We supply builders of inspection, dispensing and small assembly machines, and they keep asking for a compact motorised positioning slide that they can bolt into their own equipment. I want one with a 60 x 60 mm table and 50 mm of travel. It carries 15 kg on a level table, placed anywhere inside the bolt pattern. It moves at 20 mm/s while pushing 175 N, and pushes 400 N at a crawl. It should come back to the same spot within ±2 µm and run parallel to its mounting face within 0.02 mm.

The table top sits 30 mm above the mounting face, because their machines are laid out for that, and nothing may stand higher or hang lower. The load bolts on with M4 on a 50 mm square, and M4 screws from above hold the slide down on a 50 mm square too. Slides stand side by side at 70 mm pitch. Keep it under 240 mm long without leads, and under 1.5 kg. Their controllers have 24 V stepper drivers of 1.5 A a phase and 24 V inputs. They need a signal at each end of travel and a home signal, and a broken wire has to look like an end signal. Everything goes through one 15-pin high-density D-sub, male on our side. Setters must be able to move the table by hand with the power off. Somebody will force it against the end, and it has to survive that. It lives indoors and gets wiped with alcohol and water, so it shouldn't rust. They also want to regrease it without taking it apart.

We'll make about 300 a year. It's a premium product, and customers pay for accuracy. We're a precision machining shop with our own milling, turning and grinding, but we have no profiled grinding wheels, and one fitter builds every unit.

## Design

**What the loads ask**

15 kg is 147 N, and the worst place for it is over a corner hole, 25 mm off centre both ways. The 400 N push at table height acts 15 mm above the drive line and tips the table as well. The third case is a hand forcing the table against a stop. Fingers on a 20 mm knob give about 0.3 N m, which a fine screw turns into a very large force.

**Guiding a short table in 30 mm**

Crossed rollers are the compact classic, but their cage travels half as far as the table. With 27 mm each way to the stops, a 60 mm table leaves a cage of 60 - 27 = 33 mm. Bought miniature rails of size 12 have carriages 27 mm wide. Two take 54 of the 60 mm and leave no room for a screw between them. Smaller rails would fit, but they add bolted joints that the fitter has to align on every unit.

So the rails are ribs of the base, and the table is itself the ball carriage. Each side has a closed circuit of 44 balls of 3 mm. Of these, 19 stand in the loaded row at 3.1 mm pitch, 19 in a return bore in the table's leg and 6 in the turns. The loaded rows are 41.2 mm apart.

Over a corner hole, the near row carries 147 x (0.5 + 25/41.2) = 163 N, or 8.6 N a ball. Pitching adds 9.4 N at the end ball. At 45° contact that makes 18/0.707 = 25 N, and preload adds about 5 N.

**Grinding raceways without a profiled wheel**

A matching arch would carry more, but we can't grind one. Each flank is ground flat on its 45° contact tangent, and a slot at the apex gives the wheel room to run out. By Hertz, a 3 mm ball on a flat bears about 57 N at 4,000 MPa, which calls for hard steel. Base and table are therefore 420 stainless at 55 HRC, milled soft, hardened through and ground. Toward both ends the table's raceways fall away by 0.006 mm, so that balls take up their load gradually.

Preload comes from ball size. The fitter gauges each base and table and picks balls 0.003 mm over the gauged size, from classes 0.001 mm apart. This costs time on every unit, but it avoids an adjusting strip and its screws.

**A screw that a small motor can turn**

The motor has to fit under 30 mm. A 35 mm frame doesn't, while a 28 mm frame centred 15 mm up clears the mounting face and the table plane by 1 mm each. A typical winding at 1.5 A holds 0.095 N m.

A sliding screw at about 30% efficiency would need 400 x 0.001/(2π x 0.3) = 0.21 N m. A ball screw with 2 mm lead would still need 0.15 N m. With 1 mm lead, 90% efficiency and 0.008 N m of drag, 400 N takes 0.079 N m against about 0.085 at a crawl. The rated 175 N takes 0.039 N m against about 0.065 at 1,200 rpm, which is 20 mm/s.

The screw is a ground 8 x 1 with a preloaded nut, and it runs in the channel between the ribs. Screw, nut, bearings and motor shaft are ordered in stainless steel, as plain steel would have only its grease against alcohol and water. It has no far bearing: 93.5 mm stand free of the bearing seat, and the nut is their only other support. The motor drives it directly through a disc coupling. A belt would add stretch and width, and the straight layout fits the length. The motor's rear shaft carries the hand knob.

**Putting screw and guide in line**

A preloaded nut that is forced off line binds, and a floating nut gives away repeatability. The screw's bearing pair and the motor pilot therefore sit in one aluminium housing, bored in one holding. Two 3 mm dowels locate it in holes ground from the raceways. The fitter then gauges the height from the bearing bore to the table's underside and grinds the nut block to it within 0.005 mm. Sideways, the screw centres the block before its four screws are tightened.

**End signals without a moving cable**

Sensors on the table would need a flexing cable. Instead, a thin steel blade hangs from the table and passes three optical barriers on a board under the channel floor. The outer two trip at 25.7 mm. The outputs conduct while the beam is clear, so a broken wire reads as a trip. A black acetal shroud leaves only a 1.6 mm slit open to dirt and light.

The sensor lead climbs through a slanted duct in the base and joins the motor lead at a bracket on the housing. Both end in the D-sub.

**When someone forces the knob**

At 0.3 N m the screw pushes (0.3 - 0.008) x 2π x 0.9/0.001 = 1.65 kN. At one end the nut meets the housing. At the other, the nut block meets a screw head on the channel floor. Both stops lie at 27 mm, 1.3 mm past the sensors.

At the far stop the housing is pulled off the base. Tipping about its foot puts 1,650 x 14/(2 x 8) = 1.4 kN on each M3 screw, so these are grade 12.9. The coupling is rated 0.35 N m.

**Making 300 a year**

Apart from the bent retaining wires, metal pieces are cut from bar or sheet, since 300 don't repay casting tools. The end caps are milled from acetal. Only the little guides round which the balls turn are moulded: there are 1,200 a year, and their half-round shape needs a simple tool. Plates, flag and bracket are laser-cut stainless.

**Build and service**

1. Caps, wires and end plates go on the table, then the balls are pressed in one by one past a retaining wire.
2. The carriage slides on from the free end, where the rails have bell mouths.
3. Flag, board, shroud and cover go in from below.
4. The drive unit is built on the bench, slides under the table on to its dowels, and takes two housing screws and four table screws.

To change a motor, a load that covers the table screws comes off first, then the motor's plug, the cable bracket and these six screws. The dowels restore the line. The lower motor screws are reached through the housing's front face, so the unit has to come off. Grease for the balls goes in at both ends, through a plugged hole on each side in end plate and cap, since a load plate would cover holes in the table top. The holes meet the turns 1 mm above the balls' centre line, so that the balls don't run over them. One end isn't enough, as a full stroke moves the balls only 50/2 = 25 mm along their circuit of about 137 mm. The plugs at the motor end are reached past the motor's sides, below the load, with a long key and a long needle. The screw lies open when the table is run to the free end.

**Check against the brief**

- Table 60 x 60, height 30, travel 50 mm: met, with everything between the two planes.
- Bolt patterns: met. The inner base screws are reached by moving the table aside.
- Pitch 70 mm: met, 60 wide.
- Length under 240: met, 218.
- Mass under 1.5 kg: met by estimate, 1.3 kg.
- 15 kg anywhere in the pattern: met, about 30 of 57 N on the worst ball, or about 41 N if the relieved raceway ends carry nothing.
- 175 N at 20 mm/s: met by the motor on paper, at 60% of its torque, but not shown for the guide, and to be tested with the load on a corner. Pushed at table height, the worst ball then sees about 41 + 15 = 56 of 57 N if the relieved raceway ends carry nothing. A push higher up passes that, so the question to the buyer in the next point holds here too.
- 400 N at a crawl: missed on paper with the load on a corner, otherwise to be tested. The motor has only 7% in hand. Pushed at table height with the load on a corner, the worst ball sees about 52 N if all share the load. The relieved raceway ends and a push higher up both add to that, and it may pass 57 N: with those ends idle it is about 41 + 34 = 75 N. Will the buyer centre the load for such pushes, or pay for a matching arch ground outside?
- ±2 µm and 0.02 mm: to be tested on each unit. Each kelvin by which the screw is warmer than the base moves the table by up to 67 x 0.0103 = 0.7 µm, so a warm-up time or a lower standstill current has to be worked out.
- End and home signals, broken wire, plug: met, for 24 V inputs that a sinking output of 8 mA can switch. The buyer must say whether theirs are of that kind.
- Hand movement: met, as the drag of 0.008 N m takes only 0.008/0.01 = 0.8 N at the knob's rim, besides the motor's small detent.
- Forced stop: missed on paper with 15 kg centred or over the wrong corner, otherwise to be tested. The static ratings of screw and bearings must be confirmed at 1.65 kN. The far stop acts 6 mm below the screw's axis and tips the table. With 15 kg over the wrong corner, a ball can see 66 N, or about 41 + 56 = 97 N with the relieved raceway ends idle, and mark its track. A centred load still makes about 12 + 56 = 68 N. The knob must slip at 0.05 N m, which leaves (0.05 - 0.008) x 2π x 0.9/0.001 = 240 N, and at most about 41 + 8 = 49 N on a ball. The spring and the friction faces for that have to be worked out and tried: at 0.09 N m the worst ball would already see about 41 + 16 = 57 N.
- No rust: missed in part. The stop screw and the housing screws are grade 12.9 and not stainless. They must be ordered in stainless steel once the knob slips: the 400 N push then puts 400 x 14/(2 x 8) = 350 N on each housing screw instead of 1.4 kN. Ball screw, nut and bearings are stainless, at ratings to be confirmed and a higher price. The motor's case is painted steel, and the plug's insert and hood screws are nickel-plated steel: the hood screws must become stainless too, and paint and plating be tried with alcohol and water.
- Regreasing in place: met, with a load bolted on too, as the plugs at both ends lie below it and are reached from the slide's ends. Only a load that hangs far out over the motor end would hide the screw.
- Cost: not costed.

Other weak spots: there is no brake, so an upright load can drive the screw back when the power is off and come down on someone's hand. An upright slide must get a power-off brake with a hand release on the motor's rear shaft, with under 22 mm of length left for it. Which brake fits there together with the knob has to be worked out. On any slide the table can close on the housing with over 400 N, so the instructions must have the machine builder guard that gap. There is no encoder, so lost steps go unseen until the next homing, and the buyer must be asked whether homing after hard pushes is enough. The guide has no wiping seals, only close-fitting end plates; whether cleaning washes the grease out is still to be tested.

**Open points**

- The model that follows has no slipping knob, no brake and no stainless screws in place of grade 12.9 and in the hood yet.
- Knob, stainless screws, the buyer's answers, the ratings of ball screw and bearings, the warm-up time or standstill current, the instructions on guarding and the tests of push, stop, accuracy and cleaning hold up its release; the brake holds up upright use only.

design.py (build123d, millimetres) builds the pieces and their assembly, and ends with product, the parts list, where each made piece names the folder of its shop programs. Its other words: bodies: what moves as one, the first standing still; joins: how the copies of a body hold; joints: a tree, each at 0 in the pose drawn; stops: copies that meet at the end of a range; couples: gears, screws, belts and cables; cables: drawn only; order: each copy with the way it comes from, and how far; show: about six seconds of the product at work; carries: the load of its use; yearly: how many are made in a year; spec: the ratings, loads, sizes and flows of such a product; drives: what moves each axis; tools: tool points with their payload; unit: two parts of one bought reducer or screw. Part 1 of 2:

FILE: design.py
"""Motorized linear stage: 60 x 60 table, 50 mm travel, recirculating ball guide, ball screw and 28 mm stepper."""
from math import cos, hypot, radians, sin, sqrt, tan

from build123d import *


# Axis
TRAVEL = 25  # usable, each way from the middle
LIMIT = TRAVEL + 0.7  # where the limit sensors trip
STROKE = TRAVEL + 2  # to the hard stops
LEAD = 1
AXIS_Z = 15
WIDTH = 60
PITCH = {2: 0.4, 2.5: 0.45, 3: 0.5, 4: 0.7}  # ISO metric coarse
CLEAR = {2: 2.2, 2.5: 2.9, 3: 3.4, 4: 4.5}
DRILL_POINT = 140

# Base
BASE_L = 140
BASE_END = BASE_L / 2
BASE_EDGE = 0.5
LEDGE_Z = 13
RIB_Z, RIB_OUT, RIB_IN, RIB_STEP = 23, 20, 16, 1
FLOOR_Z, FLOOR_HALF, FLOOR_R, WALL_ANGLE = 7, 8, 3.2, 25
WALL_TOP = FLOOR_HALF + (RIB_Z - RIB_STEP - FLOOR_Z) * tan(radians(WALL_ANGLE))
ROOT_RELIEF_H, ROOT_RELIEF_DEPTH = 2, 0.6
MOUNT_Y = 25
MOUNT_HOLES = [(x, y) for x in (-50, -25, 25, 50) for y in (-MOUNT_Y, MOUNT_Y)]
MOUNT_BORE, MOUNT_BORE_DEPTH = 8, 8
END_HOLE_Y, END_HOLE_Z, END_THREAD, END_DRILLED = 18, 7, 6.5, 7.5
DOWEL_D, DOWEL_L, DOWEL_SLIP, DOWEL_PRESS = 2.5, 6, 2.6, 2.48
DOWEL_SUNK, DOWEL_HOLE = 3.5, 4  # how far a dowel stands in the steel, and its hole's depth
FOOT_SCREW_Y, FOOT_SCREW_Z = 19.5, 9
FOOT_DOWEL_Y, FOOT_DOWEL_Z, FOOT_DOWEL_D, FOOT_DOWEL_L = 21.5, 4, 3, 8
FOOT_SLIP, FOOT_PRESS, FOOT_PILOT, FOOT_DRILLED = 3.02, 2.98, 2.8, 5  # ground in the base, reamed in the housing
PRESS_DEPTH, PRESS_PILOT, PRESS_DRILLED = DOWEL_L - DOWEL_SUNK, 2.3, 3.1  # blind, so that no dowel can work out
STOP_X, STOP_HEAD = -31.5, 7

# Ball guide
BALL_D = 3  # the ball that fits the ground raceways without play
# Preload: the raceways of each base and table are gauged, and the pair gets grade 5 balls of the class (2.990 to 3.016, in steps of 0.001)
# that is BALL_OVERSIZE over the gauged size. As legs and ribs spring, that leaves about 5 N on each contact; the rated load takes off 3.
BALL_OVERSIZE = 0.003
RACE_Y, RACE_Z = 20.6, 20  # centre line of the loaded balls
# A ball bears 57 N on a flat flank at 55 HRC: the rated load adds 5.5 N in the middle of the table, and 25 N over a corner hole.
ARCH_R, CONTACT_ANGLE = 1.7, 45  # Gothic arch; for want of a form wheel each flank is ground flat on its contact tangent
RELIEF_W, RAIL_RELIEF, TABLE_RELIEF = 1.4, 2.8, 1.9  # slot at the arch's apex, for the wheel and the wire
ENTRY_L, ENTRY_FLARE = 2, 0.15  # bell mouths at both ends of the table's raceways and at the rails' free end
CROWN_L, CROWN = 6, 0.006  # the table's raceways fall away toward their bell mouths; too slight to draw
TURN_R = 2.7
TURN_Y, RETURN_Y = RACE_Y + TURN_R, RACE_Y + 2 * TURN_R
RETURN_D, RETURN_MOUTH, CHANNEL_D = 3.3, 3.8, 3.175
ROW_BALLS, ROW_PITCH, TURN_STEP = 19, 3.1, 69
WIRE_D, WIRE_BEND, WIRE_LEG, WIRE_HOOK = 0.8, 1.6, 5.5, 3.5
WIRE_Y = RACE_Y - BALL_D / 2 - WIRE_D / 2 - 0.15
WIRE_SLOT_DEPTH, WIRE_NOTCH_DEPTH = 0.77, 1.2  # the slot is as wide as the wire, and the end plate pinches the wire in it

# Table
TABLE_L, TABLE_Z, TABLE_EDGE = 60, 30, 1
TABLE_END = TABLE_L / 2
LEG_Z, LEG_Y, DECK_Z, DECK_R = 17, 2 * RACE_Y - RIB_OUT, 24, 0.762
PAD_Z, PAD_HALF = 23.5, 11  # ground band for the nut block and the flag
GRID, INNER_GRID = 25, 16
LEG_HOLES = [(x, y) for x in (-GRID, 0, GRID) for y in (-GRID, GRID)]
DECK_HOLES = [(-GRID, 0), (GRID, 0)]
INNER_HOLES = [(x, y) for x in (-INNER_GRID, INNER_GRID) for y in (-INNER_GRID, INNER_GRID)]
LEG_THREAD, LEG_DRILLED, MOUTH = 5.5, 6.8, 0.2
BLOCK_HOLES = [(x, y) for x in (4.5, 21.5) for y in (-6, 6)]
BLOCK_BORE, BLOCK_BORE_DEPTH = 6.5, 3.8
FLAG_X, FLAG_HOLE_Y, FLAG_HOLE_PITCH = -3.5, -4.25, 6
FLAG_HOLES = [(FLAG_X + s * FLAG_HOLE_PITCH / 2, FLAG_HOLE_Y) for s in (-1, 1)]
SIDE_HOLE_X, SIDE_HOLE_Z, SIDE_THREAD, SIDE_DRILLED = 6, 23.5, 4, 5

# End caps, turn guides and end plates
CAP_T, CAP_TOP, PLATE_T = 6, 29.5, 1.52
CAP_SCREW_Y, CAP_SCREW_Z, CAP_THREAD, CAP_DRILLED = 21, 26.75, 5.3, 6.2
CAP_DOWEL_Y = 14
LIP_Y, LIP_ROOT, LIP_TIP, LIP_LAND = 19.4, 1.25, 0.5, 20.15  # the lip that lifts the balls off the rail
SEAT_L, GUIDE_D, GUIDE_FOOT = 4, 3.1, 1.5
SINK_D, CAP_CORNER_R, PLATE_CORNER_R = 4.5, 0.8, 0.5
PLATE_SETBACK = 0.4  # the steel plate's lip stands further off the raceway than the cap's
PLUG_Y, PLUG_Z, PLUG_THREAD, PLUG_DRILLED = 27.5, 21, 3.2, 5.2  # grease holes; they meet the turns above the line on which the balls run

# Nut block and ball screw
BLOCK_FRONT, BLOCK_HALF, BLOCK_LOW, BLOCK_FOOT = 2, 11, 7.2, 7.1
BLOCK_KNEE = (BLOCK_HALF - BLOCK_FOOT) / tan(radians(WALL_ANGLE)) - BLOCK_LOW
TOE_X, TOE_HALF, TOE_H = STOP_X + STOP_HEAD / 2 + STROKE, 4, 2.4
NUT_D, NUT_L, NUT_FLANGE_T, NUT_FLANGE_D, NUT_EAR_R, NUT_SCREW_Y = 13, 11, 4, 14.6, 2.5, 8.5
NUT_CORNER_Y, NUT_CORNER_Z, NUT_CORNER_R = 6.4, 5.7, 1.5  # the flange's corners, which meet the housing at the end of the stroke
NUT_SCREW_SEAT, NUT_SEAT_DEPTH = 1.8, NUT_L + 0.5
BLOCK_REAR = BASE_END - STROKE - NUT_FLANGE_T
BLOCK_THREAD, BLOCK_DRILLED, FLANGE_THREAD, FLANGE_DRILLED = 4.2, 5.1, 5, 6
SCREW_D, SCREW_TIP, SCREW_PASSAGE = 8, -22, 9
TIP_AF, TIP_FLAT_L = 7, 6  # spanner flats that hold the screw against the locknut
COLLAR_D, COLLAR_T = 9.5, 2.5
JOURNAL_D, FINE_PITCH, SCREW_END_D = 6, 0.75, 5

# Drive housing, from its front face and the screw's axis
HOUSING_L, FRAME, FRAME_EDGE, FLANGE_T = 35, 28, 1.5, 6
FLANGE_X = HOUSING_L - FLANGE_T
BODY_TOP, BODY_LOW, BODY_EDGE, FRONT_L = 8, 9, 1, 14
RIDGE_HALF, RIDGE_TOP, RIDGE_BLEND = 6, 10, 2
BELLY_HALF, BELLY_LOW, BELLY_RELIEF = 9, 11, 2
EAR_T, EAR_Y, EAR_TOP, EAR_EDGE = 4.5, 24.5, -2.5, 1
NOTCH_L, NOTCH_Y, NOTCH_LOW, NOTCH_R = 3.4, 10, 2.5, 2
LIP_T, LIP_D, LIP_CHAMFER = 1.5, 15, 1
BEARING_D, BEARING_W = 17, 6  # 706 C, 6 x 17 x 6
BEARINGS_END = LIP_T + 2 * BEARING_W
RING_THREAD, RING_BORE_FROM, RING_THREAD_FROM = 18, 12, 13.2  # M18 x 0.75
CHAMBER_D, CHAMBER_FROM = 18.4, 16.7
PILOT_D, PILOT_H, MOTOR_GRID = 22, 2, 11.5  # NEMA 11
PILOT_DEPTH = PILOT_H + 0.5  # the motor seats on its face, not on its pilot
MOTOR_HOLES = [(y, z) for y in (-MOTOR_GRID, MOTOR_GRID) for z in (-MOTOR_GRID, MOTOR_GRID)]
ACCESS_D = 3.4  # lets a straight driver through to the lower motor screws while the housing is off its dowels
WINDOW_X, WINDOW_L, WINDOW_W, WINDOW_R = 21, 9, 10.4, 2
LID_SCREW_Y, LID_THREAD, LID_DRILLED = 7.1, 4.1, 4.8
BRACKET_HOLES = [(20, 0.5), (20, -5.5)]
BRACKET_THREAD = 9  # through into the chamber
SPARE_HOLES = [(24, -7), (32, -7)]
SPARE_THREAD, SPARE_DRILLED = 3, 4
GUARD_HOLE, GUARD_THREAD, GUARD_DRILLED = (13, 5), 4.3, 5.1

# Bearing clamps, coupling, motor and knob
RETAINER_L, RETAINER_NOSE, RETAINER_NOSE_D, RETAINER_AF, RETAINER_BORE = 3.1, 0.7, 16.6, 12.1, 12.3
RETAINER_RECESS, RETAINER_RECESS_DEPTH = 14.6, 0.5
SPACER_D, SPACER_BORE, SPACER_L, SMALL_EDGE = 9, 6.03, 1.5, 0.3
LOCKNUT_D, LOCKNUT_L, LOCKNUT_AF, LOCKNUT_SET = 11.1, 4, 10, 2.3
LOCKNUT_X = BASE_END + BEARINGS_END + SPACER_L
COUPLING_D, COUPLING_HUB, COUPLING_GAP = 13, 6.4, 0.7
COUPLING_L = 2 * COUPLING_HUB + COUPLING_GAP
COUPLING_X = LOCKNUT_X + LOCKNUT_L + 0.2
CLAMP_X, CLAMP_Y, CLAMP_SEAT, CLAMP_LEAN = 2.5, 4.1, 2, 20
MOTOR_X = BASE_END + HOUSING_L
MOTOR_L, MOTOR_CAP, MOTOR_CAP_HALF, SHAFT_D, SHAFT_FRONT, SHAFT_REAR, SHAFT_FLAT = 30, 2, 8.5, 5, 8, 9.5, 2
KNOB_D, KNOB_L, KNOB_HUB_D, KNOB_HUB_L, KNOB_EDGE, KNOB_BORE = 20, 6, 11, 4.5, 0.4, 5.02
KNURL_TEETH, KNURL_DEPTH = 64, 0.25
KNOB_X = MOTOR_X + MOTOR_L + MOTOR_CAP + 0.4

# Sensors
FLAG_T, FLAG_W, FLAG_FOOT_Y, FLAG_BEND_R = 0.46, 10.4, -2.1, 0.5
BEAM_Y, BLADE_W, BLADE_H, BLADE_Z = -7.5, 6, 5, 4.4
SENSOR_XS = [FLAG_X + s * (LIMIT + BLADE_W / 2) for s in (-1, 0, 1)]
SENSOR_L, SENSOR_W, SENSOR_H, SENSOR_GAP, SENSOR_SLOT = 4, 5, 4, 2, 2.8
BOARD_FROM, BOARD_TO, BOARD_Y, BOARD_W, BOARD_T, BOARD_R, BOARD_SEAT = -44.5, 61, -10, 14, 0.8, 2.5, 2.5
BOARD_X, BOARD_L, BOARD_Z = (BOARD_FROM + BOARD_TO) / 2, BOARD_TO - BOARD_FROM, BOARD_SEAT - BOARD_T
BOARD_HOLES, BOARD_PLAY = [(x, -14) for x in (-41.5, 17.7, 58)], 0.3
PARTS_POCKETS, PARTS_W, PARTS_Z, POCKET_R = [(-38.7, 14.9), (20.5, 55.2)], 13, 4.6, 2  # room over the board's parts
SHROUD_L, SHROUD_W, SHROUD_H, SHROUD_LUG, SHROUD_PLAY = 65, 7.8, 4.9, 2.5, 0.1
BAY_HALF, BAY_ROOT, BAY_Y = 5.5, 9, -1.5  # the flag and its screws go in through this bay of the shroud's window
SLIT_W, SLIT_L, KERB_W, KERB_H = 1.6, 2 * STROKE + BLADE_W + 2, 1.2, 1
CELL_L, CELL_W, CELL_H, CELL_R = 4.6, 6, 4.1, 0.8  # room for a sensor in the shroud
SOCKET_X, SOCKET_Y, SOCKET_L, SOCKET_W, SOCKET_H = 50, -6, 4.4, 8.4, 1.9  # JST SHL, 5 poles
GROOVE, GROOVE_W = [(SOCKET_X, SOCKET_Y), (SOCKET_X, 6), (54.5, 9.6)], 8  # the sensor cores' groove
DUCT_MOUTH, DUCT_WAY, DUCT_D, DUCT_L = (BASE_END, 16.6, 15.2), (1, 0.45, 0.9), 3.2, 20  # from that groove up to the end of the far rib
COVER_T, COVER_LAP, COVER_R, COVER_TAB_X, COVER_TAB_Y = 1.5, 1, 2.6, 44, 19
COVER_HOLE, COVER_THREAD_Z, COVER_DRILLED_Z = (48, 15), 6.9, 7.7

# Lid, guard, bracket and leads
LID_T, LID_L, LID_R = 0.61, 13.5, 1.5
GUARD_T, BRACKET_T, SHEET_R = 1.52, 1.9, 1.5
GUARD_FROM, GUARD_TO, GUARD_TOP, GUARD_LOW, GUARD_STEP_X, GUARD_STEP_Z = 1, 28, 8, -8.5, 10, 1.5
BRACKET_FROM, BRACKET_TO, BRACKET_TOP, BRACKET_LOW, BRACKET_KNEE, BRACKET_TAIL = 16.5, 41, 7, -8.5, 27, -1
BRACKET_HEAD_L, BRACKET_HEAD_STEP = 3, 1.2  # keeps the ties on the tail
LEAD_D, LEAD_Y, SENSOR_LEAD_Z, MOTOR_LEAD_Z = 4, 20.4, 20.2, 16
SLEEVE_FROM, SLEEVE_TO, SLEEVE_BULB, SLEEVE_BLEND = 93.5, 116, 5, 2.2
SLEEVE_R = LEAD_Y - FRAME / 2 - GUARD_T - BRACKET_T
TAIL_D, LEAD_START, LEAD_RISE = 3, (77, 19.6, 19.2), (1, 0.35, 0.3)  # the sensor lead's inner sheath, and where the outer one begins
TIE_XS, TIE_W, TIE_T = (100, 106.5), 2.5, 0.9
MOTOR_SOCKET_X, MOTOR_SOCKET_H = 25, 7

# Plug: D-sub, shell size E, 15 pins in three rows
HOOD_AT = (175.7, -45.5, 0)
HOOD_L, HOOD_W, HOOD_REAR_W, HOOD_H, HOOD_STRAIGHT, HOOD_WALL = 42.5, 34, 26, 16, 18, 1.6
HOOD_SCREWS = [(-9, 37), (-11, 23.5)]
DSUB_Y, DSUB_FLANGE_W, DSUB_FLANGE_H, DSUB_FLANGE_T, POST_PITCH = 2, 30.8, 12.5, 0.8, 25
SHELL_W, SHELL_H, SHELL_L, POST_AF, POST_L, POST_D = 17.7, 9.1, 6, 4.75, 6.3, 2.85
DIMPLE_PITCH, DIMPLE_L, DIMPLE_R, DIMPLE_DEPTH = 4, 3, 0.5, 0.25
PINS = [((i - 2) * 2.29 + (0.57 if row else -0.57), row * 1.98) for row in (1, 0, -1) for i in range(5)]

DOWN = (Align.CENTER, Align.CENTER, Align.MAX)
UP = (Align.CENTER, Align.CENTER, Align.MIN)
SIDES = (-1, 1)


# Features
def facing(origin, normal):
    """A place on a face whose outward normal is given."""
    return Plane(origin, z_dir=normal).location


def both_sides(half):
    """A closed outline from its right half."""
    return half + [(-u, v) for u, v in reversed(half)]


def plain_hole(d, depth):
    Cylinder(d / 2, depth, align=DOWN, mode=Mode.SUBTRACT)


def blind_hole(d, depth):
    """A drilled hole that ends in the drill's point."""
    plain_hole(d, depth)
    with Locations((0, 0, -depth)):
        Cone(0, d / 2, d / 2 / tan(radians(DRILL_POINT / 2)), align=DOWN, mode=Mode.SUBTRACT)


def countersink(d):
    Cone(0, d / 2, d / 2, align=DOWN, mode=Mode.SUBTRACT)


def tapped_hole(size, thread, drilled=None):
    """A metric thread at its major diameter, with the core hole below it."""
    plain_hole(size, thread)
    if drilled:
        blind_hole(size - PITCH[size], drilled)


def dowel_seat():
    """Drilled, and reamed for a press fit."""
    plain_hole(DOWEL_PRESS, PRESS_DEPTH)
    blind_hole(PRESS_PILOT, PRESS_DRILLED)


def turned(outline):
    """Revolves (radius, z) points about z."""
    with BuildSketch(Plane.XZ) as section:
        Polygon(*outline, align=None)
    revolve(section.sketch, Axis.Z)


def raceway(toward, relief):
    """Gothic arch round the ball's centre, with its relief slot on the side toward which it is cut."""
    shift = (ARCH_R - BALL_D / 2) * sin(radians(CONTACT_ANGLE))
    with BuildSketch() as arch:
        with Locations((-toward * shift, -shift)):
            Circle(ARCH_R)
        with Locations((-toward * shift, shift)):
            Circle(ARCH_R, mode=Mode.INTERSECT)
        with Locations((toward * relief / 2, 0)):
            Rectangle(relief, RELIEF_W)
    return arch.sketch


def bell_mouth():
    """Eases the balls into a raceway; the cone runs out inside the ball's own room."""
    Cone(BALL_D / 2 - ENTRY_FLARE / 2, BALL_D / 2 + ENTRY_FLARE, 1.5 * ENTRY_L, align=DOWN, mode=Mode.SUBTRACT)


def groove(points, width):
    """The trace of a cutter along straight moves."""
    with BuildSketch() as trace:
        for a, b in zip(points, points[1:]):
            SlotCenterPoint(((a[0] + b[0]) / 2, (a[1] + b[1]) / 2), b, width)
    return trace.sketch


# Made pieces
def base_section():
    with BuildSketch() as section:
        Polygon(*both_sides([(WIDTH / 2, 0), (WIDTH / 2, LEDGE_Z), (RIB_OUT, LEDGE_Z), (RIB_OUT, RIB_Z), (RIB_IN, RIB_Z),
                             (RIB_IN, RIB_Z - RIB_STEP), (WALL_TOP, RIB_Z - RIB_STEP), (FLOOR_HALF, FLOOR_Z)]), align=None)
        fillet([v for v in section.vertices() if abs(v.Y - FLOOR_Z) < 0.01], FLOOR_R)
        chamfer([v for v in section.vertices() if abs(v.X) == WIDTH / 2 or (abs(v.X), v.Y) == (RIB_OUT, RIB_Z)], BASE_EDGE)
    return section.sketch


def shroud_outline(play=0):
    """About the middle sensor; with play, the shroud's window in the channel's floor."""
    end, side = SHROUD_L / 2 + play, SHROUD_W / 2 + play
    with BuildSketch() as outline:
        Polygon(*both_sides([(end, -side), (end, side), (BAY_ROOT + play / 2, side), (BAY_HALF + play / 2, BAY_Y - BEAM_Y + play)]), align=None)
        fillet(outline.vertices(), POCKET_R + play)
    return outline.sketch


def cover_outline(play=0):
    """With play, the cover's rebate in the underside of the base."""
    lap = COVER_LAP + play
    left, right, near, far = BOARD_FROM - lap, BOARD_TO + lap, BOARD_Y - BOARD_W / 2 - lap, BOARD_Y + BOARD_W / 2 + play
    bay = [(FLAG_X + u, v) for u, v in both_sides([(BAY_ROOT + lap, far), (BAY_HALF + lap, BAY_Y + lap)])]
    with BuildSketch() as outline:
        Polygon((left, near), (right, near), (right, COVER_TAB_Y + play), (COVER_TAB_X - play, COVER_TAB_Y + play), (COVER_TAB_X - play, far), *bay, (left, far), align=None)
        fillet(outline.vertices(), COVER_R + play)
    return outline.sketch


def make_base():
    with BuildPart() as base:
        extrude(Plane.YZ * base_section(), BASE_END, dir=(1, 0, 0), both=True)
        ends = base.faces().sort_by(Axis.X)
        chamfer(ends[0].edges() + ends[-1].edges(), BASE_EDGE)
        # Raceways, and the relief at the root of each rib
        with BuildSketch(Plane.YZ):
            for s in SIDES:
                with Locations((s * RACE_Y, RACE_Z)):
                    add(raceway(-s, RAIL_RELIEF))
                with Locations((s * RIB_OUT, LEDGE_Z + ROOT_RELIEF_H / 2)):
                    Rectangle(2 * ROOT_RELIEF_DEPTH, ROOT_RELIEF_H)
        extrude(amount=BASE_END, both=True, mode=Mode.SUBTRACT)
        with Locations(*[facing((-BASE_END, s * RACE_Y, RACE_Z), (-1, 0, 0)) for s in SIDES]):
            bell_mouth()
        # Mounting holes for ISO 4762 M4, and the stop screw's thread
        with Locations(*[(x, y, LEDGE_Z) for x, y in MOUNT_HOLES]):
            plain_hole(CLEAR[4], LEDGE_Z)
            plain_hole(MOUNT_BORE, MOUNT_BORE_DEPTH)
        with Locations((STOP_X, 0, FLOOR_Z)):
            tapped_hole(4, FLOOR_Z)
        # End faces; the dowel holes are ground from the raceways, so that the housing always goes back in line
        with Locations(*[facing((-BASE_END, s * END_HOLE_Y, END_HOLE_Z), (-1, 0, 0)) for s in SIDES],
                       *[facing((BASE_END, s * FOOT_SCREW_Y, FOOT_SCREW_Z), (1, 0, 0)) for s in SIDES]):
            tapped_hole(3, END_THREAD, END_DRILLED)
        with Locations(*[facing((BASE_END, s * FOOT_DOWEL_Y, FOOT_DOWEL_Z), (1, 0, 0)) for s in SIDES]):
            blind_hole(FOOT_PILOT, FOOT_DRILLED)
            plain_hole(FOOT_SLIP, DOWEL_HOLE)
            countersink(FOOT_SLIP + 2 * SMALL_EDGE)
        # Rebate for the cover, recess for the sensor board, room over its parts and groove for its cores
        extrude(cover_outline(BOARD_PLAY), BOARD_Z, dir=(0, 0, 1), mode=Mode.SUBTRACT)
        with BuildSketch():
            with Locations((BOARD_X, BOARD_Y)):
                RectangleRounded(BOARD_L + 2 * BOARD_PLAY, BOARD_W + 2 * BOARD_PLAY, BOARD_R + BOARD_PLAY)
        extrude(amount=BOARD_SEAT, mode=Mode.SUBTRACT)
        with BuildSketch():
            for start, end in PARTS_POCKETS:
                with Locations(((start + end) / 2, BOARD_Y)):
                    RectangleRounded(end - start, PARTS_W, POCKET_R)
            add(groove(GROOVE, GROOVE_W))
        extrude(amount=PARTS_Z, mode=Mode.SUBTRACT)
        # Window for the shroud, duct for the sensor lead and threads for board and cover
        extrude(Pos(FLAG_X, BEAM_Y) * shroud_outline(SHROUD_PLAY), RACE_Z, dir=(0, 0, 1), mode=Mode.SUBTRACT)
        with Locations(facing(DUCT_MOUTH, DUCT_WAY)):
            Cylinder(DUCT_D / 2, 2 * DUCT_L, mode=Mode.SUBTRACT)
        with Locations(*[facing((x, y, 0), (0, 0, -1)) for x, y in [*BOARD_HOLES, COVER_HOLE]]):
            tapped_hole(2, COVER_THREAD_Z, COVER_DRILLED_Z)
    return base.part


def make_table():
    with BuildPart() as table:
        with BuildSketch(Plane.YZ) as section:
            Polygon(*both_sides([(PAD_HALF, PAD_Z), (PAD_HALF, DECK_Z), (LEG_Y, DECK_Z), (LEG_Y, LEG_Z), (WIDTH / 2, LEG_Z), (WIDTH / 2, TABLE_Z)]), align=None)
            chamfer([v for v in section.vertices() if abs(v.X) == WIDTH / 2], TABLE_EDGE)
            fillet([v for v in section.vertices() if abs(abs(v.X) - LEG_Y) < 0.01 and v.Y > RACE_Z], DECK_R)
            for s in SIDES:
                with Locations((s * RACE_Y, RACE_Z)):
                    add(raceway(s, TABLE_RELIEF), mode=Mode.SUBTRACT)
                with Locations((s * RETURN_Y, RACE_Z)):
                    Circle(RETURN_D / 2, mode=Mode.SUBTRACT)
        extrude(amount=TABLE_END, both=True)
        chamfer(table.edges().filter_by(Axis.Y).group_by(Axis.Z)[-1], TABLE_Z - CAP_TOP)
        # Mouths of the raceways and of the return bores
        with Locations(*[facing((e * TABLE_END, s * RACE_Y, RACE_Z), (e, 0, 0)) for e in SIDES for s in SIDES]):
            bell_mouth()
        with Locations(*[facing((e * TABLE_END, s * RETURN_Y, RACE_Z), (e, 0, 0)) for e in SIDES for s in SIDES]):
            countersink(RETURN_MOUTH)
        # Threads for the load
        with Locations(*[(x, y, TABLE_Z) for x, y in LEG_HOLES]):
            tapped_hole(4, LEG_THREAD, LEG_DRILLED)
            countersink(4 + 2 * MOUTH)
        with Locations(*[(x, y, TABLE_Z) for x, y in DECK_HOLES]):
            tapped_hole(4, TABLE_Z - PAD_Z)
            countersink(4 + 2 * MOUTH)
        with Locations(*[(x, y, TABLE_Z) for x, y in INNER_HOLES]):
            tapped_hole(3, TABLE_Z - DECK_Z)
            countersink(3 + 2 * MOUTH)
        # Screws of the nut block and of the flag, and the thread in the side
        with Locations(*[(x, y, TABLE_Z) for x, y in BLOCK_HOLES]):
            plain_hole(CLEAR[3], TABLE_Z - PAD_Z)
            plain_hole(BLOCK_BORE, BLOCK_BORE_DEPTH)
        with Locations(*[(x, y, TABLE_Z) for x, y in FLAG_HOLES]):
            tapped_hole(2, TABLE_Z - PAD_Z)
        with Locations(facing((SIDE_HOLE_X, -WIDTH / 2, SIDE_HOLE_Z), (0, -1, 0))):
            tapped_hole(2.5, SIDE_THREAD, SIDE_DRILLED)
        # Screws and dowels of the end caps
        with Locations(*[facing((e * TABLE_END, s * CAP_SCREW_Y, CAP_SCREW_Z), (e, 0, 0)) for e in SIDES for s in SIDES]):
            tapped_hole(2, CAP_THREAD, CAP_DRILLED)
        with Locations(*[facing((e * TABLE_END, s * CAP_DOWEL_Y, CAP_SCREW_Z), (e, 0, 0)) for e in SIDES for s in SIDES]):
            blind_hole(DOWEL_SLIP, DOWEL_HOLE)
    return table.part


def cap_section(setback=0, corner=CAP_CORNER_R):
    """Outline of an end cap and of its plate, about the height of the balls."""
    top, deck, low = CAP_TOP - RACE_Z, DECK_Z - RACE_Z, LEG_Z - RACE_Z
    land, tip = LIP_LAND + setback, LIP_Y + setback
    lip = [(LEG_Y, LIP_ROOT), (land, LIP_ROOT), (tip, LIP_TIP), (tip, -LIP_TIP), (land, -LIP_ROOT), (LEG_Y, -LIP_ROOT)]
    with BuildSketch() as section:
        Polygon(*both_sides([(LEG_Y, deck), *lip, (LEG_Y, low), (WIDTH / 2, low), (WIDTH / 2, top)]), align=None)
        chamfer([v for v in section.vertices() if abs(v.X) == WIDTH / 2], TABLE_EDGE)
        fillet([v for v in section.vertices() if abs(abs(v.X) - LEG_Y) < 0.01 and v.Y > low + 0.01], corner)
    return section.sketch


def wire_hook(side):
    """Centre line of the wire's leg and hook, on the cap's outer face."""
    with BuildLine() as line:
        FilletPolyline((side * WIRE_Y, 0), (side * (WIRE_Y + WIRE_LEG), 0), (side * (WIRE_Y + WIRE_LEG), WIRE_HOOK), radius=WIRE_BEND)
    return line.wire()


def make_end_cap():
    """z = 0 lies on the table's end; y is up from the balls."""
    with BuildPart() as cap:
        extrude(cap_section(), CAP_T, dir=(0, 0, 1))
        # Turning channel, seat of the turn guide and slot of the wire
        for s in SIDES:
            with Locations(facing((s * TURN_Y, 0, 0), (0, 1, 0))):
                Torus(TURN_R, CHANNEL_D / 2, mode=Mode.SUBTRACT)
                Cylinder(TURN_R, CHANNEL_D, mode=Mode.SUBTRACT)
            with BuildSketch() as seat:
                with Locations((s * TURN_Y, SEAT_L / 2)):
                    Rectangle(CHANNEL_D, SEAT_L)
                with Locations((s * TURN_Y, SEAT_L)):
                    Circle(CHANNEL_D / 2)
                split(bisect_by=Plane.YZ.offset(s * TURN_Y))
            revolve(seat.sketch, Axis((s * TURN_Y, 0, 0), (0, 1, 0)), mode=Mode.SUBTRACT)
            with BuildSketch(Plane.XY.offset(CAP_T)):
                SlotArc(wire_hook(s), WIRE_D)
            extrude(amount=-WIRE_SLOT_DEPTH, mode=Mode.SUBTRACT)
            with BuildSketch(Plane.XY.offset(CAP_T)):
                add(groove([(s * WIRE_Y, 0), (s * (WIRE_Y + WIRE_BEND - WIRE_D / 2), 0)], WIRE_D))
            extrude(amount=-WIRE_NOTCH_DEPTH, mode=Mode.SUBTRACT)
        with Locations(*[(s * CAP_SCREW_Y, CAP_SCREW_Z - RACE_Z, CAP_T) for s in SIDES]):
            plain_hole(CLEAR[2], CAP_T)
        with Locations(*[facing((s * CAP_DOWEL_Y, CAP_SCREW_Z - RACE_Z, 0), (0, 0, -1)) for s in SIDES]):
            dowel_seat()
        # Grease holes into the turning channels
        with Locations(*[(s * PLUG_Y, PLUG_Z - RACE_Z, CAP_T) for s in SIDES]):
            tapped_hole(2, PLUG_THREAD, PLUG_DRILLED)
    return cap.part


def make_turn_guide():
    """Half-round pin with a waist, round which the balls turn"""
    with BuildPart() as guide:
        with BuildSketch() as section:
            with Locations((0, (SEAT_L - GUIDE_FOOT) / 2)):
                Rectangle(GUIDE_D, SEAT_L + GUIDE_FOOT)
            with Locations((0, SEAT_L)):
                Circle(GUIDE_D / 2)
            with Locations((TURN_R, 0)):
                Circle(CHANNEL_D / 2, mode=Mode.SUBTRACT)
            split(bisect_by=Plane.YZ)
        revolve(section.sketch, Axis.Y, -180)
    return guide.part


def make_end_plate():
    with BuildPart() as plate:
        extrude(cap_section(PLATE_SETBACK, PLATE_CORNER_R), PLATE_T, dir=(0, 0, 1))
        with Locations(*[(s * CAP_SCREW_Y, CAP_SCREW_Z - RACE_Z, PLATE_T) for s in SIDES]):
            plain_hole(CLEAR[2], PLATE_T)
            countersink(SINK_D)
        with Locations(*[(s * PLUG_Y, PLUG_Z - RACE_Z, PLATE_T) for s in SIDES]):
            plain_hole(CLEAR[2], PLATE_T)
    return plate.part


WIRE_HALF = TABLE_END + CAP_T - WIRE_D / 2


def make_retaining_wire():
    """Hooks into both end caps, and keeps the loaded balls in the carriage when it is off the base"""
    hook = [(WIRE_HALF, 0, 0), (WIRE_HALF, WIRE_LEG, 0), (WIRE_HALF, WIRE_LEG, WIRE_HOOK)]
    with BuildPart() as wire:
        with BuildLine() as path:
            FilletPolyline(*[(-x, y, z) for x, y, z in reversed(hook)], *hook, radius=WIRE_BEND)
        with BuildSketch(Plane((-WIRE_HALF, WIRE_LEG, WIRE_HOOK), z_dir=(0, 0, -1))):
            Circle(WIRE_D / 2)
        sweep(path=path.wire())
    return wire.part


BLOCK_TOP = PAD_Z - AXIS_Z
BLOCK_SECTION = both_sides([(BLOCK_FOOT, -BLOCK_LOW), (BLOCK_HALF, BLOCK_KNEE), (BLOCK_HALF, BLOCK_TOP)])


def make_nut_block():
    """Hangs under the table in the channel; its top is ground to the height gauged on its own stage"""
    with BuildPart() as block:
        with BuildSketch(Plane.YZ.offset(BLOCK_FRONT)):
            Polygon(*BLOCK_SECTION, align=None)
        extrude(amount=BLOCK_REAR - BLOCK_FRONT)
        # Toe that meets the stop screw
        with BuildSketch(Plane.YZ.offset(BLOCK_FRONT)):
            with Locations((0, TOE_H / 2 - BLOCK_LOW)):
                Rectangle(2 * TOE_HALF, TOE_H)
        extrude(amount=TOE_X - BLOCK_FRONT)
        with Locations(facing((BLOCK_REAR, 0, 0), (1, 0, 0))):
            plain_hole(SCREW_PASSAGE, BLOCK_REAR - BLOCK_FRONT)
            plain_hole(NUT_D, NUT_SEAT_DEPTH)
            countersink(NUT_D + 2 * SMALL_EDGE)
        with Locations(*[facing((BLOCK_REAR, s * NUT_SCREW_Y, 0), (1, 0, 0)) for s in SIDES]):
            tapped_hole(2, FLANGE_THREAD, FLANGE_DRILLED)
        with Locations(*[(x, y, BLOCK_TOP) for x, y in BLOCK_HOLES]):
            tapped_hole(3, BLOCK_THREAD, BLOCK_DRILLED)
    return block.part


def frame_section():
    """The 28 mm square of a NEMA 11 motor."""
    with BuildSketch() as section:
        Rectangle(FRAME, FRAME)
        chamfer(section.vertices(), FRAME_EDGE)
    return section.sketch


def make_housing():
    half = FRAME / 2
    top = [(half, BODY_TOP - BODY_EDGE), (half - BODY_EDGE, BODY_TOP)]
    with BuildPart() as housing:
        # Ears, bearing block, body with its belly, and motor flange
        with BuildSketch(Plane.YZ) as ears:
            Polygon(*both_sides([(EAR_Y, -half), (EAR_Y, EAR_TOP)]), align=None)
            chamfer(ears.vertices(), EAR_EDGE)
        extrude(amount=EAR_T)
        with BuildSketch(Plane.YZ):
            Polygon(*both_sides([(half, -half), *top]), align=None)
        extrude(amount=FRONT_L)
        with BuildSketch(Plane.YZ):
            Polygon(*both_sides([(BELLY_HALF, -BELLY_LOW), (BELLY_HALF, -BODY_LOW), (half, -BODY_LOW), *top]), align=None)
        extrude(amount=FLANGE_X)
        extrude(Plane.YZ.offset(FLANGE_X) * frame_section(), FLANGE_T, dir=(1, 0, 0))
        # Reliefs in the belly's corners, for the cutter and the screw heads
        with Locations(*[facing((x, s * BELLY_HALF, -BELLY_LOW), (0, 0, -1)) for x in (FRONT_L + BELLY_RELIEF, FLANGE_X - BELLY_RELIEF) for s in SIDES]):
            plain_hole(2 * BELLY_RELIEF - 0.03, BELLY_LOW - BODY_LOW)
        # Ridge over the bore: it rises at 45 degrees from the front edge and blends into the flange
        with BuildSketch(Plane.XY.offset(BODY_TOP)) as ridge:
            with Locations((FLANGE_X / 2, 0)):
                Rectangle(FLANGE_X, 2 * RIDGE_HALF)
            with Locations((FLANGE_X - RIDGE_BLEND / 2, 0)):
                Rectangle(RIDGE_BLEND, 2 * (RIDGE_HALF + RIDGE_BLEND))
            with Locations(*[(FLANGE_X - RIDGE_BLEND, s * (RIDGE_HALF + RIDGE_BLEND)) for s in SIDES]):
                Circle(RIDGE_BLEND, mode=Mode.SUBTRACT)
        extrude(amount=RIDGE_TOP - BODY_TOP)
        with BuildSketch(Plane.XZ):
            Polygon((0, BODY_TOP), (RIDGE_TOP - BODY_TOP, RIDGE_TOP), (0, RIDGE_TOP), align=None)
        extrude(amount=RIDGE_HALF, both=True, mode=Mode.SUBTRACT)
        # Corner notches in the front face
        with BuildSketch(Plane.YZ):
            with Locations(*[(s * (NOTCH_Y + half / 2), NOTCH_LOW + half / 2) for s in SIDES]):
                RectangleRounded(half, half, NOTCH_R)
        extrude(amount=NOTCH_L, mode=Mode.SUBTRACT)
        # Motor pilot, coupling chamber, retainer thread and bearing seat, all from the motor side
        with Locations(facing((HOUSING_L, 0, 0), (1, 0, 0))):
            countersink(PILOT_D + 2 * SMALL_EDGE)
            plain_hole(PILOT_D, PILOT_DEPTH)
            plain_hole(CHAMBER_D, HOUSING_L - CHAMBER_FROM)
            plain_hole(RING_THREAD, HOUSING_L - RING_THREAD_FROM)
            plain_hole(RING_THREAD - FINE_PITCH, HOUSING_L - RING_BORE_FROM)
            plain_hole(BEARING_D, HOUSING_L - LIP_T)
            plain_hole(LIP_D, HOUSING_L)
        with Locations(facing((0, 0, 0), (-1, 0, 0))):
            Cone(LIP_D / 2, LIP_D / 2 + LIP_CHAMFER, LIP_CHAMFER, align=DOWN, mode=Mode.SUBTRACT)
        with Locations(*[facing((HOUSING_L, y, z), (1, 0, 0)) for y, z in MOTOR_HOLES]):
            plain_hole(CLEAR[2.5], FLANGE_T)
        with Locations(*[facing((FRONT_L, s * MOTOR_GRID, -MOTOR_GRID), (1, 0, 0)) for s in SIDES]):
            plain_hole(ACCESS_D, FRONT_L)
        # Screws and dowels to the base
        with Locations(*[facing((EAR_T, s * FOOT_SCREW_Y, FOOT_SCREW_Z - AXIS_Z), (1, 0, 0)) for s in SIDES]):
            plain_hole(CLEAR[3], EAR_T)
        with Locations(*[facing((0, s * FOOT_DOWEL_Y, FOOT_DOWEL_Z - AXIS_Z), (-1, 0, 0)) for s in SIDES]):
            plain_hole(FOOT_PRESS, EAR_T)
        # Window to the coupling and the locknut
        with BuildSketch(Plane.XY.offset(-BELLY_LOW)):
            with Locations((WINDOW_X, 0)):
                RectangleRounded(WINDOW_L, WINDOW_W, WINDOW_R)
        extrude(amount=BELLY_LOW / 2, mode=Mode.SUBTRACT)
        with Locations(*[facing((WINDOW_X, s * LID_SCREW_Y, -BELLY_LOW), (0, 0, -1)) for s in SIDES]):
            tapped_hole(2, LID_THREAD, LID_DRILLED)
        # Threads in the sides: the cable bracket fits on either hand
        with Locations(*[facing((x, s * half, z), (0, s, 0)) for x, z in BRACKET_HOLES for s in SIDES]):
            tapped_hole(2.5, BRACKET_THREAD)
        with Locations(*[facing((x, -half, z), (0, -1, 0)) for x, z in SPARE_HOLES]):
            tapped_hole(2, SPARE_THREAD, SPARE_DRILLED)
        with Locations(facing((GUARD_HOLE[0], half, GUARD_HOLE[1]), (0, 1, 0))):
            tapped_hole(3, GUARD_THREAD, GUARD_DRILLED)
    return housing.part


def make_bearing_retainer():
    """M18 x 0.75 ring that clamps the outer rings; a 12 mm hex key turns it"""
    r, edge = RING_THREAD / 2, (RING_THREAD - RETAINER_NOSE_D) / 2
    with BuildPart() as retainer:
        turned([(RETAINER_RECESS / 2, 0), (RETAINER_NOSE_D / 2, 0), (RETAINER_NOSE_D / 2, RETAINER_NOSE - edge / 2), (r, RETAINER_NOSE + edge / 2), (r, RETAINER_L),
                (RETAINER_BORE / 2, RETAINER_L), (RETAINER_BORE / 2, RETAINER_RECESS_DEPTH), (RETAINER_RECESS / 2, RETAINER_RECESS_DEPTH)])
        with BuildSketch():
            RegularPolygon(RETAINER_AF / 2, 6, major_radius=False)
        extrude(amount=RETAINER_L, mode=Mode.SUBTRACT)
    return retainer.part


def make_spacer():
    """Between the locknut and the inner rings"""
    with BuildPart() as spacer:
        Cylinder(SPACER_D / 2, SPACER_L, align=UP)
        with Locations((0, 0, SPACER_L)):
            plain_hole(SPACER_BORE, SPACER_L)
        chamfer(spacer.edges().filter_by(GeomType.CIRCLE), SMALL_EDGE)
    return spacer.part


def make_locknut():
    """M6 x 0.75, with a set screw; its hexagon stands out of the retainer and takes a 10 mm socket"""
    with BuildPart() as nut:
        Cylinder(LOCKNUT_D / 2, LOCKNUT_L, align=UP)
        chamfer(nut.edges().filter_by(GeomType.CIRCLE), SMALL_EDGE)
        with BuildSketch():
            RegularPolygon(LOCKNUT_AF / 2, 6, major_radius=False)
        extrude(amount=LOCKNUT_L, mode=Mode.INTERSECT)
        with Locations((0, 0, LOCKNUT_L)):
            plain_hole(JOURNAL_D, LOCKNUT_L)
        with Locations(facing((0, -LOCKNUT_AF / 2, LOCKNUT_SET), (0, -1, 0))):
            tapped_hole(2, LOCKNUT_AF / 2)
    return nut.part


def make_knob():
    r, hub, top = KNOB_D / 2, KNOB_HUB_D / 2, KNOB_HUB_L + KNOB_L
    with BuildPart() as knob:
        turned([(KNOB_BORE / 2 + KNOB_EDGE, 0), (hub, 0), (hub, KNOB_HUB_L), (r - KNOB_EDGE, KNOB_HUB_L), (r, KNOB_HUB_L + KNOB_EDGE), (r, top - KNOB_EDGE),
                (r - KNOB_EDGE, top), (KNOB_BORE / 2, top), (KNOB_BORE / 2, KNOB_EDGE)])
        # Straight knurl
        with BuildSketch(Plane.XY.offset(KNOB_HUB_L)):
            with PolarLocations(r, KNURL_TEETH):
                RegularPolygon(KNURL_DEPTH, 4)
        extrude(amount=KNOB_L, mode=Mode.SUBTRACT)
        with Locations(facing((0, hub, KNOB_HUB_L / 2), (0, 1, 0))):
            tapped_hole(2.5, hub)
    return knob.part


FLAG_DROP = PAD_Z - BLADE_Z


def make_sensor_flag():
    """z = 0 lies under the table"""
    outer, inner = BEAM_Y - FLAG_T / 2, BEAM_Y + FLAG_T / 2
    with BuildPart() as flag:
        with BuildSketch(Plane.YZ) as section:
            Polygon((FLAG_FOOT_Y, 0), (outer, 0), (outer, -FLAG_DROP), (inner, -FLAG_DROP), (inner, -FLAG_T), (FLAG_FOOT_Y, -FLAG_T), align=None)
            fillet(section.vertices().sort_by_distance((outer, 0, 0))[0], FLAG_BEND_R + FLAG_T)
            fillet(section.vertices().sort_by_distance((inner, -FLAG_T, 0))[0], FLAG_BEND_R)
        extrude(amount=FLAG_W / 2, both=True)
        # The leg tapers to the blade
        with BuildSketch(Plane.XZ):
            for s in SIDES:
                Polygon((s * BLADE_W / 2, -FLAG_DROP), (s * FLAG_W / 2, -FLAG_DROP), (s * FLAG_W / 2, 2 * BLADE_H - FLAG_DROP), (s * BLADE_W / 2, BLADE_H - FLAG_DROP), align=None)
        extrude(amount=FLAG_W, both=True, mode=Mode.SUBTRACT)
        with Locations(*[(x - FLAG_X, y, 0) for x, y in FLAG_HOLES]):
            plain_hole(CLEAR[2], FLAG_T)
    return flag.part


def make_sensor_board():
    """Carries the two limit sensors and the home sensor"""
    with BuildPart() as board:
        with BuildSketch():
            RectangleRounded(BOARD_L, BOARD_W, BOARD_R)
            with Locations(*[(x - BOARD_X, y - BOARD_Y) for x, y in BOARD_HOLES]):
                Circle(CLEAR[2] / 2, mode=Mode.SUBTRACT)
        extrude(amount=BOARD_T)
    return board.part


def make_sensor_shroud():
    """Stands on the board and fills its window in the channel's floor; only the blade's slit is open to grease, dirt and light"""
    with BuildPart() as shroud:
        extrude(shroud_outline(), SHROUD_H, dir=(0, 0, 1))
        # Lugs that reach under the floor, and a kerb against what runs down the channel's wall
        with BuildSketch():
            RectangleRounded(SHROUD_L + 2 * SHROUD_LUG, SHROUD_W, POCKET_R)
        extrude(amount=PARTS_Z - BOARD_SEAT)
        with Locations((0, -(SLIT_W + KERB_W) / 2, SHROUD_H)):
            Box(SHROUD_L, KERB_W, KERB_H, align=UP)
        # A cell for each sensor, and the slit, which has a floor between them
        with BuildSketch():
            with Locations(*[(x - FLAG_X, 0) for x in SENSOR_XS]):
                RectangleRounded(CELL_L, CELL_W, CELL_R)
        extrude(amount=CELL_H, mode=Mode.SUBTRACT)
        with BuildSketch(Plane.XY.offset(SENSOR_H - SENSOR_SLOT)):
            SlotOverall(SLIT_L, SLIT_W)
        extrude(amount=SHROUD_H, mode=Mode.SUBTRACT)
    return shroud.part


def make_sensor_cover():
    """Shuts the board and the sensor cores in, 0.2 inside the mounting face"""
    with BuildPart() as cover:
        extrude(cover_outline(), COVER_T, dir=(0, 0, 1))
        with Locations(*[facing((x, y, 0), (0, 0, -1)) for x, y in [*BOARD_HOLES, COVER_HOLE]]):
            plain_hole(CLEAR[2], COVER_T)
            countersink(SINK_D)
    return cover.part


def make_coupling_lid():
    """Closes the window under the housing"""
    with BuildPart() as lid:
        with BuildSketch():
            RectangleRounded(LID_L, 2 * BELLY_HALF, LID_R)
            with Locations(*[(0, s * LID_SCREW_Y) for s in SIDES]):
                Circle(CLEAR[2] / 2, mode=Mode.SUBTRACT)
        extrude(amount=LID_T)
    return lid.part


def make_lead_guard():
    """Keeps the sensor lead out of the screw's channel, and sets the bracket off the housing for the ties."""
    with BuildPart() as guard:
        with BuildSketch() as outline:
            Polygon((GUARD_FROM, GUARD_STEP_Z), (GUARD_STEP_X, GUARD_STEP_Z), (GUARD_STEP_X, GUARD_LOW), (GUARD_TO, GUARD_LOW), (GUARD_TO, GUARD_TOP), (GUARD_FROM, GUARD_TOP), align=None)
            fillet(outline.vertices(), SHEET_R)
            with Locations(GUARD_HOLE):
                Circle(CLEAR[3] / 2, mode=Mode.SUBTRACT)
            with Locations(*BRACKET_HOLES):
                Circle(CLEAR[2.5] / 2, mode=Mode.SUBTRACT)
        extrude(amount=GUARD_T)
    return guard.part


def make_cable_bracket():
    with BuildPart() as bracket:
        with BuildSketch() as outline:
            Polygon((BRACKET_FROM, BRACKET_LOW), (BRACKET_KNEE, BRACKET_LOW), (BRACKET_KNEE, BRACKET_TAIL), (BRACKET_TO, BRACKET_TAIL),
                    (BRACKET_TO, BRACKET_TOP), (BRACKET_FROM, BRACKET_TOP), align=None)
            fillet(outline.vertices(), SHEET_R)
            with Locations((BRACKET_TO - BRACKET_HEAD_L / 2, (BRACKET_TOP + BRACKET_TAIL) / 2)):
                RectangleRounded(BRACKET_HEAD_L, BRACKET_TOP - BRACKET_TAIL + 2 * BRACKET_HEAD_STEP, 1)
            with Locations(*BRACKET_HOLES):
                Circle(CLEAR[2.5] / 2, mode=Mode.SUBTRACT)
        extrude(amount=BRACKET_T)
    return bracket.part


# Bought pieces
def shank(size, start, length):
    with Locations((0, 0, start)):
        end = 0.12 * size
        Cylinder(size / 2, length - end, align=DOWN)
        with Locations((0, 0, end - length)):
            Cone(size / 2 - end, size / 2, end, align=DOWN)


def hex_socket(key, top, depth):
    with BuildSketch(Plane.XY.offset(top)) as socket:
        RegularPolygon(key / 2, 6, major_radius=False)
    extrude(socket.sketch, -depth, mode=Mode.SUBTRACT)


def cross_recess(span, top):
    with Locations((0, 0, top)):
        Box(span, span / 5, span / 3, align=DOWN, mode=Mode.SUBTRACT)
        Box(span / 5, span, span / 3, align=DOWN, mode=Mode.SUBTRACT)
        Cone(span / 8, span / 3, span / 2, align=DOWN, mode=Mode.SUBTRACT)


def make_cap_screw(size, length):
    """ISO 4762"""
    head, key = {2: (3.8, 1.5), 2.5: (4.5, 2), 3: (5.5, 2.5), 4: (7, 3)}[size]
    with BuildPart() as screw:
        Cylinder(head / 2, size, align=UP)
        chamfer(screw.edges().sort_by(Axis.Z)[-1], 0.08 * size)
        shank(size, 0, length)
        hex_socket(key, size, 0.55 * size)
    return screw.part


def make_sunk_screw(size, length, head, cross=False):
    """ISO 10642, or ISO 7046 with a cross recess"""
    with BuildPart() as screw:
        Cone(size / 2, head / 2, (head - size) / 2, align=DOWN)
        shank(size, 0, length)
        if cross:
            cross_recess(2.6, 0)
        else:
            hex_socket(1.3, 0, 0.9)
    return screw.part


def make_button_screw(length):
    """ISO 7380 M2.5"""
    with BuildPart() as screw:
        turned([(0, 0), (2.35, 0), (2.35, 0.25), (2.15, 0.56), (1.65, 1.05), (0.95, 1.4), (0, 1.4)])
        shank(2.5, 0, length)
        hex_socket(1.5, 1.4, 0.9)
    return screw.part


def make_pan_screw(length):
    """ISO 7045 M2"""
    with BuildPart() as screw:
        Cylinder(2, 1.6, align=UP)
        fillet(screw.edges().sort_by(Axis.Z)[-1], 0.85)
        shank(2, 0, length)
        cross_recess(2, 1.6)
    return screw.part


def make_set_screw(size, length):
    """ISO 4026"""
    with BuildPart() as screw:
        shank(size, 0, length)
        hex_socket({2: 0.9, 2.5: 1.3}[size], 0, 0.4 * length)
    return screw.part


def make_dowel(d, length):
    """ISO 2338"""
    with BuildPart() as dowel:
        Cylinder(d / 2, length, align=UP)
        chamfer(dowel.edges().filter_by(GeomType.CIRCLE), d / 10)
    return dowel.part


def make_ball():
    with BuildPart() as ball:
        Sphere((BALL_D + BALL_OVERSIZE) / 2)
    return ball.part

def make_ball_screw():
    """Ground 8 x 1 shaft with its fixed end; z is the stage's x."""
    seat, thread_end = BASE_END + LIP_T, LOCKNUT_X + LOCKNUT_L
    end = COUPLING_X + COUPLING_HUB - 0.2
    with BuildPart() as shaft:
        turned([(0, SCREW_TIP), (SCREW_D / 2 - 0.5, SCREW_TIP), (SCREW_D / 2, SCREW_TIP + 0.5), (SCREW_D / 2, seat - COLLAR_T), (COLLAR_D / 2 - 0.3, seat - COLLAR_T),
                (COLLAR_D / 2, seat - COLLAR_T + 0.3), (COLLAR_D / 2, seat), (JOURNAL_D / 2, seat), (JOURNAL_D / 2, thread_end - 0.3), (JOURNAL_D / 2 - 0.3, thread_end),
                (SCREW_END_D / 2, thread_end), (SCREW_END_D / 2, end - 0.3), (SCREW_END_D / 2 - 0.3, end), (0, end)])
        with Locations(*[(s * (TIP_AF + 1) / 2, 0, SCREW_TIP) for s in SIDES]):
            Box(1, SCREW_D, TIP_FLAT_L, align=UP, mode=Mode.SUBTRACT)
    return shaft.part


def make_ball_nut():
    """Made to order, with a flange narrow enough for the channel; z = 0 is the flange's seat"""
    with BuildPart() as nut:
        with BuildSketch():
            Circle(NUT_FLANGE_D / 2)
            with Locations(*[(s * NUT_SCREW_Y, 0) for s in SIDES]):
                Circle(NUT_EAR_R)
            with GridLocations(2 * NUT_CORNER_Y, 2 * NUT_CORNER_Z, 2, 2):
                Circle(NUT_CORNER_R)
            make_hull()
        extrude(amount=NUT_FLANGE_T)
        Cylinder(NUT_D / 2 - 0.01, NUT_L, align=DOWN)
        chamfer(nut.edges().sort_by(Axis.Z)[0], 0.4)
        with Locations((0, 0, NUT_FLANGE_T)):
            plain_hole(SCREW_D + 0.08, NUT_L + NUT_FLANGE_T)
            plain_hole(COLLAR_D + 0.7, 1.5)
        with Locations(*[(s * NUT_SCREW_Y, 0, NUT_FLANGE_T) for s in SIDES]):
            plain_hole(CLEAR[2], NUT_FLANGE_T)
            plain_hole(4, NUT_FLANGE_T - NUT_SCREW_SEAT)
    return nut.part


BEARING_PITCH_R, BEARING_BALL, BEARING_BALLS = 5.9, 2.8, 11


def make_bearing_outer():
    with BuildPart() as ring:
        Cylinder(BEARING_D / 2, BEARING_W, align=UP)
        chamfer(ring.edges().filter_by(GeomType.CIRCLE), 0.3)
        with Locations((0, 0, BEARING_W)):
            plain_hole(13.7, BEARING_W)
        # The low shoulder
        Cylinder(BEARING_PITCH_R + BEARING_BALL / 2 + 0.02, BEARING_W / 2, align=UP, mode=Mode.SUBTRACT)
        with Locations((0, 0, BEARING_W / 2)):
            Torus(BEARING_PITCH_R, BEARING_BALL / 2 + 0.03, mode=Mode.SUBTRACT)
    return ring.part


def make_bearing_inner():
    """Inner ring with the cage and its balls as one piece"""
    with BuildPart() as ring:
        Cylinder(COLLAR_D / 2, BEARING_W, align=UP)
        with Locations((0, 0, BEARING_W / 2)):
            with PolarLocations(BEARING_PITCH_R, BEARING_BALLS):
                Sphere(BEARING_BALL / 2, rotation=(0, 0, 90))
        turned([(BEARING_PITCH_R - 0.4, 3.4), (BEARING_PITCH_R + 0.4, 3.4), (BEARING_PITCH_R + 0.4, BEARING_W - 1), (BEARING_PITCH_R - 0.4, BEARING_W - 1)])
        with Locations((0, 0, BEARING_W)):
            plain_hole(JOURNAL_D, BEARING_W)
    return ring.part


CLAMP_ZS = (CLAMP_X, COUPLING_L - CLAMP_X)


def make_coupling():
    """Two slit hubs and a steel disc"""
    with BuildPart() as coupling:
        Cylinder(COUPLING_D / 2 - 0.6, COUPLING_L, align=UP)
        with Locations((0, 0, 0), (0, 0, COUPLING_HUB + COUPLING_GAP)):
            Cylinder(COUPLING_D / 2, COUPLING_HUB, align=UP)
        with Locations((0, 0, COUPLING_L)):
            plain_hole(SHAFT_D, COUPLING_L)
        for z in CLAMP_ZS:
            with Locations((COUPLING_D / 4, 0, z)):
                Box(COUPLING_D / 2 + 1, 0.5, 2 * CLAMP_X, mode=Mode.SUBTRACT)
            with Locations(facing((CLAMP_Y, -COUPLING_D / 2, z), (0, -1, 0))):
                plain_hole(4, COUPLING_D / 2 - CLAMP_SEAT)
                plain_hole(CLEAR[2], COUPLING_D / 2)
                plain_hole(2, COUPLING_D)
    return coupling.part


def make_motor_case():
    """z = 0 is the mounting face."""
    with BuildPart() as motor:
        extrude(frame_section(), MOTOR_L, dir=(0, 0, 1))
        with Locations((0, 0, MOTOR_L)):
            Box(FRAME, 2 * MOTOR_CAP_HALF, MOTOR_CAP, align=UP)
            Box(2 * MOTOR_CAP_HALF, FRAME, MOTOR_CAP, align=UP)
        with Locations(*[(y, z, MOTOR_L) for y, z in MOTOR_HOLES]):
            Cylinder(1.9, MOTOR_CAP / 3, align=UP)
        Cylinder(PILOT_D / 2 - 0.015, PILOT_H, align=DOWN)
        with Locations((0, 0, MOTOR_L + MOTOR_CAP)):
            plain_hole(SHAFT_D + 0.06, MOTOR_L + MOTOR_CAP + PILOT_H)
        with Locations(*[facing((y, z, 0), (0, 0, -1)) for y, z in MOTOR_HOLES]):
            plain_hole(2.5, 5)
        # JST PH socket on the far side, mouth down, above the driver's way to the housing screw
        with Locations((FRAME / 2 + 2.5, 0, MOTOR_SOCKET_X)):
            Box(5, MOTOR_SOCKET_H, 10)
            with Locations((0, -1, 0)):
                Box(3.4, 5, 8.8, mode=Mode.SUBTRACT)
    return motor.part


def make_motor_shaft():
    rear = MOTOR_L + MOTOR_CAP + SHAFT_REAR
    with BuildPart() as shaft:
        with Locations((0, 0, -SHAFT_FRONT)):
            Cylinder(SHAFT_D / 2, SHAFT_FRONT + rear, align=UP)
        chamfer(shaft.edges().filter_by(GeomType.CIRCLE), 0.3)
        with Locations((0, SHAFT_FLAT + 1, rear)):
            Box(SHAFT_D, 2, SHAFT_REAR - 0.7, align=DOWN, mode=Mode.SUBTRACT)
    return shaft.part


def make_motor_plug():
    """JST PHR-4"""
    with BuildPart() as plug:
        Box(8.86, 3.4, 5, align=UP)
        Box(9.8, 4.4, 1.8, align=DOWN)
    return plug.part


def make_photo_interrupter():
    """Omron EE-SX4134"""
    with BuildPart() as sensor:
        Box(SENSOR_L, SENSOR_W, SENSOR_H, align=UP)
        with Locations((0, 0, SENSOR_H)):
            Box(SENSOR_L, SENSOR_GAP, SENSOR_SLOT, align=DOWN, mode=Mode.SUBTRACT)
    return sensor.part


def make_sensor_socket():
    """JST SM05B-SHLS"""
    with BuildPart() as socket:
        Box(SOCKET_W, SOCKET_L, SOCKET_H, align=UP)
        with Locations((0, 0.7, SOCKET_H / 2)):
            Box(6, 3, 1.2, mode=Mode.SUBTRACT)
    return socket.part


def make_sensor_plug():
    """JST SHLP-05V"""
    with BuildPart() as plug:
        with Locations((0, -1.5, 0)):
            Box(6.06, 3, 1.2)
        with Locations((0, 0.6, 0)):
            Box(7, 1.2, 1.7)
    return plug.part


LEAD_GAP = SENSOR_LEAD_Z - MOTOR_LEAD_Z


def make_sleeve():
    """Heat-shrink over both leads; it swells where the motor's cores enter."""
    with BuildPart() as sleeve:
        with BuildSketch():
            with Locations((0.5, 0)):
                SlotCenterToCenter(LEAD_GAP, 2 * SLEEVE_R + 1.2, rotation=90)
        extrude(amount=SLEEVE_BULB)
        fillet(sleeve.edges().group_by(Axis.Z)[0], SLEEVE_BLEND)
        split(bisect_by=Plane.YZ.offset(-SLEEVE_R))
        with BuildSketch(Plane.XY.offset(SLEEVE_BULB)):
            SlotCenterToCenter(LEAD_GAP, 2 * SLEEVE_R, rotation=90)
        extrude(amount=SLEEVE_TO - SLEEVE_FROM - SLEEVE_BULB)
        with BuildSketch():
            SlotCenterToCenter(LEAD_GAP, LEAD_D, rotation=90)
        extrude(amount=SLEEVE_TO - SLEEVE_FROM, mode=Mode.SUBTRACT)
    return sleeve.part
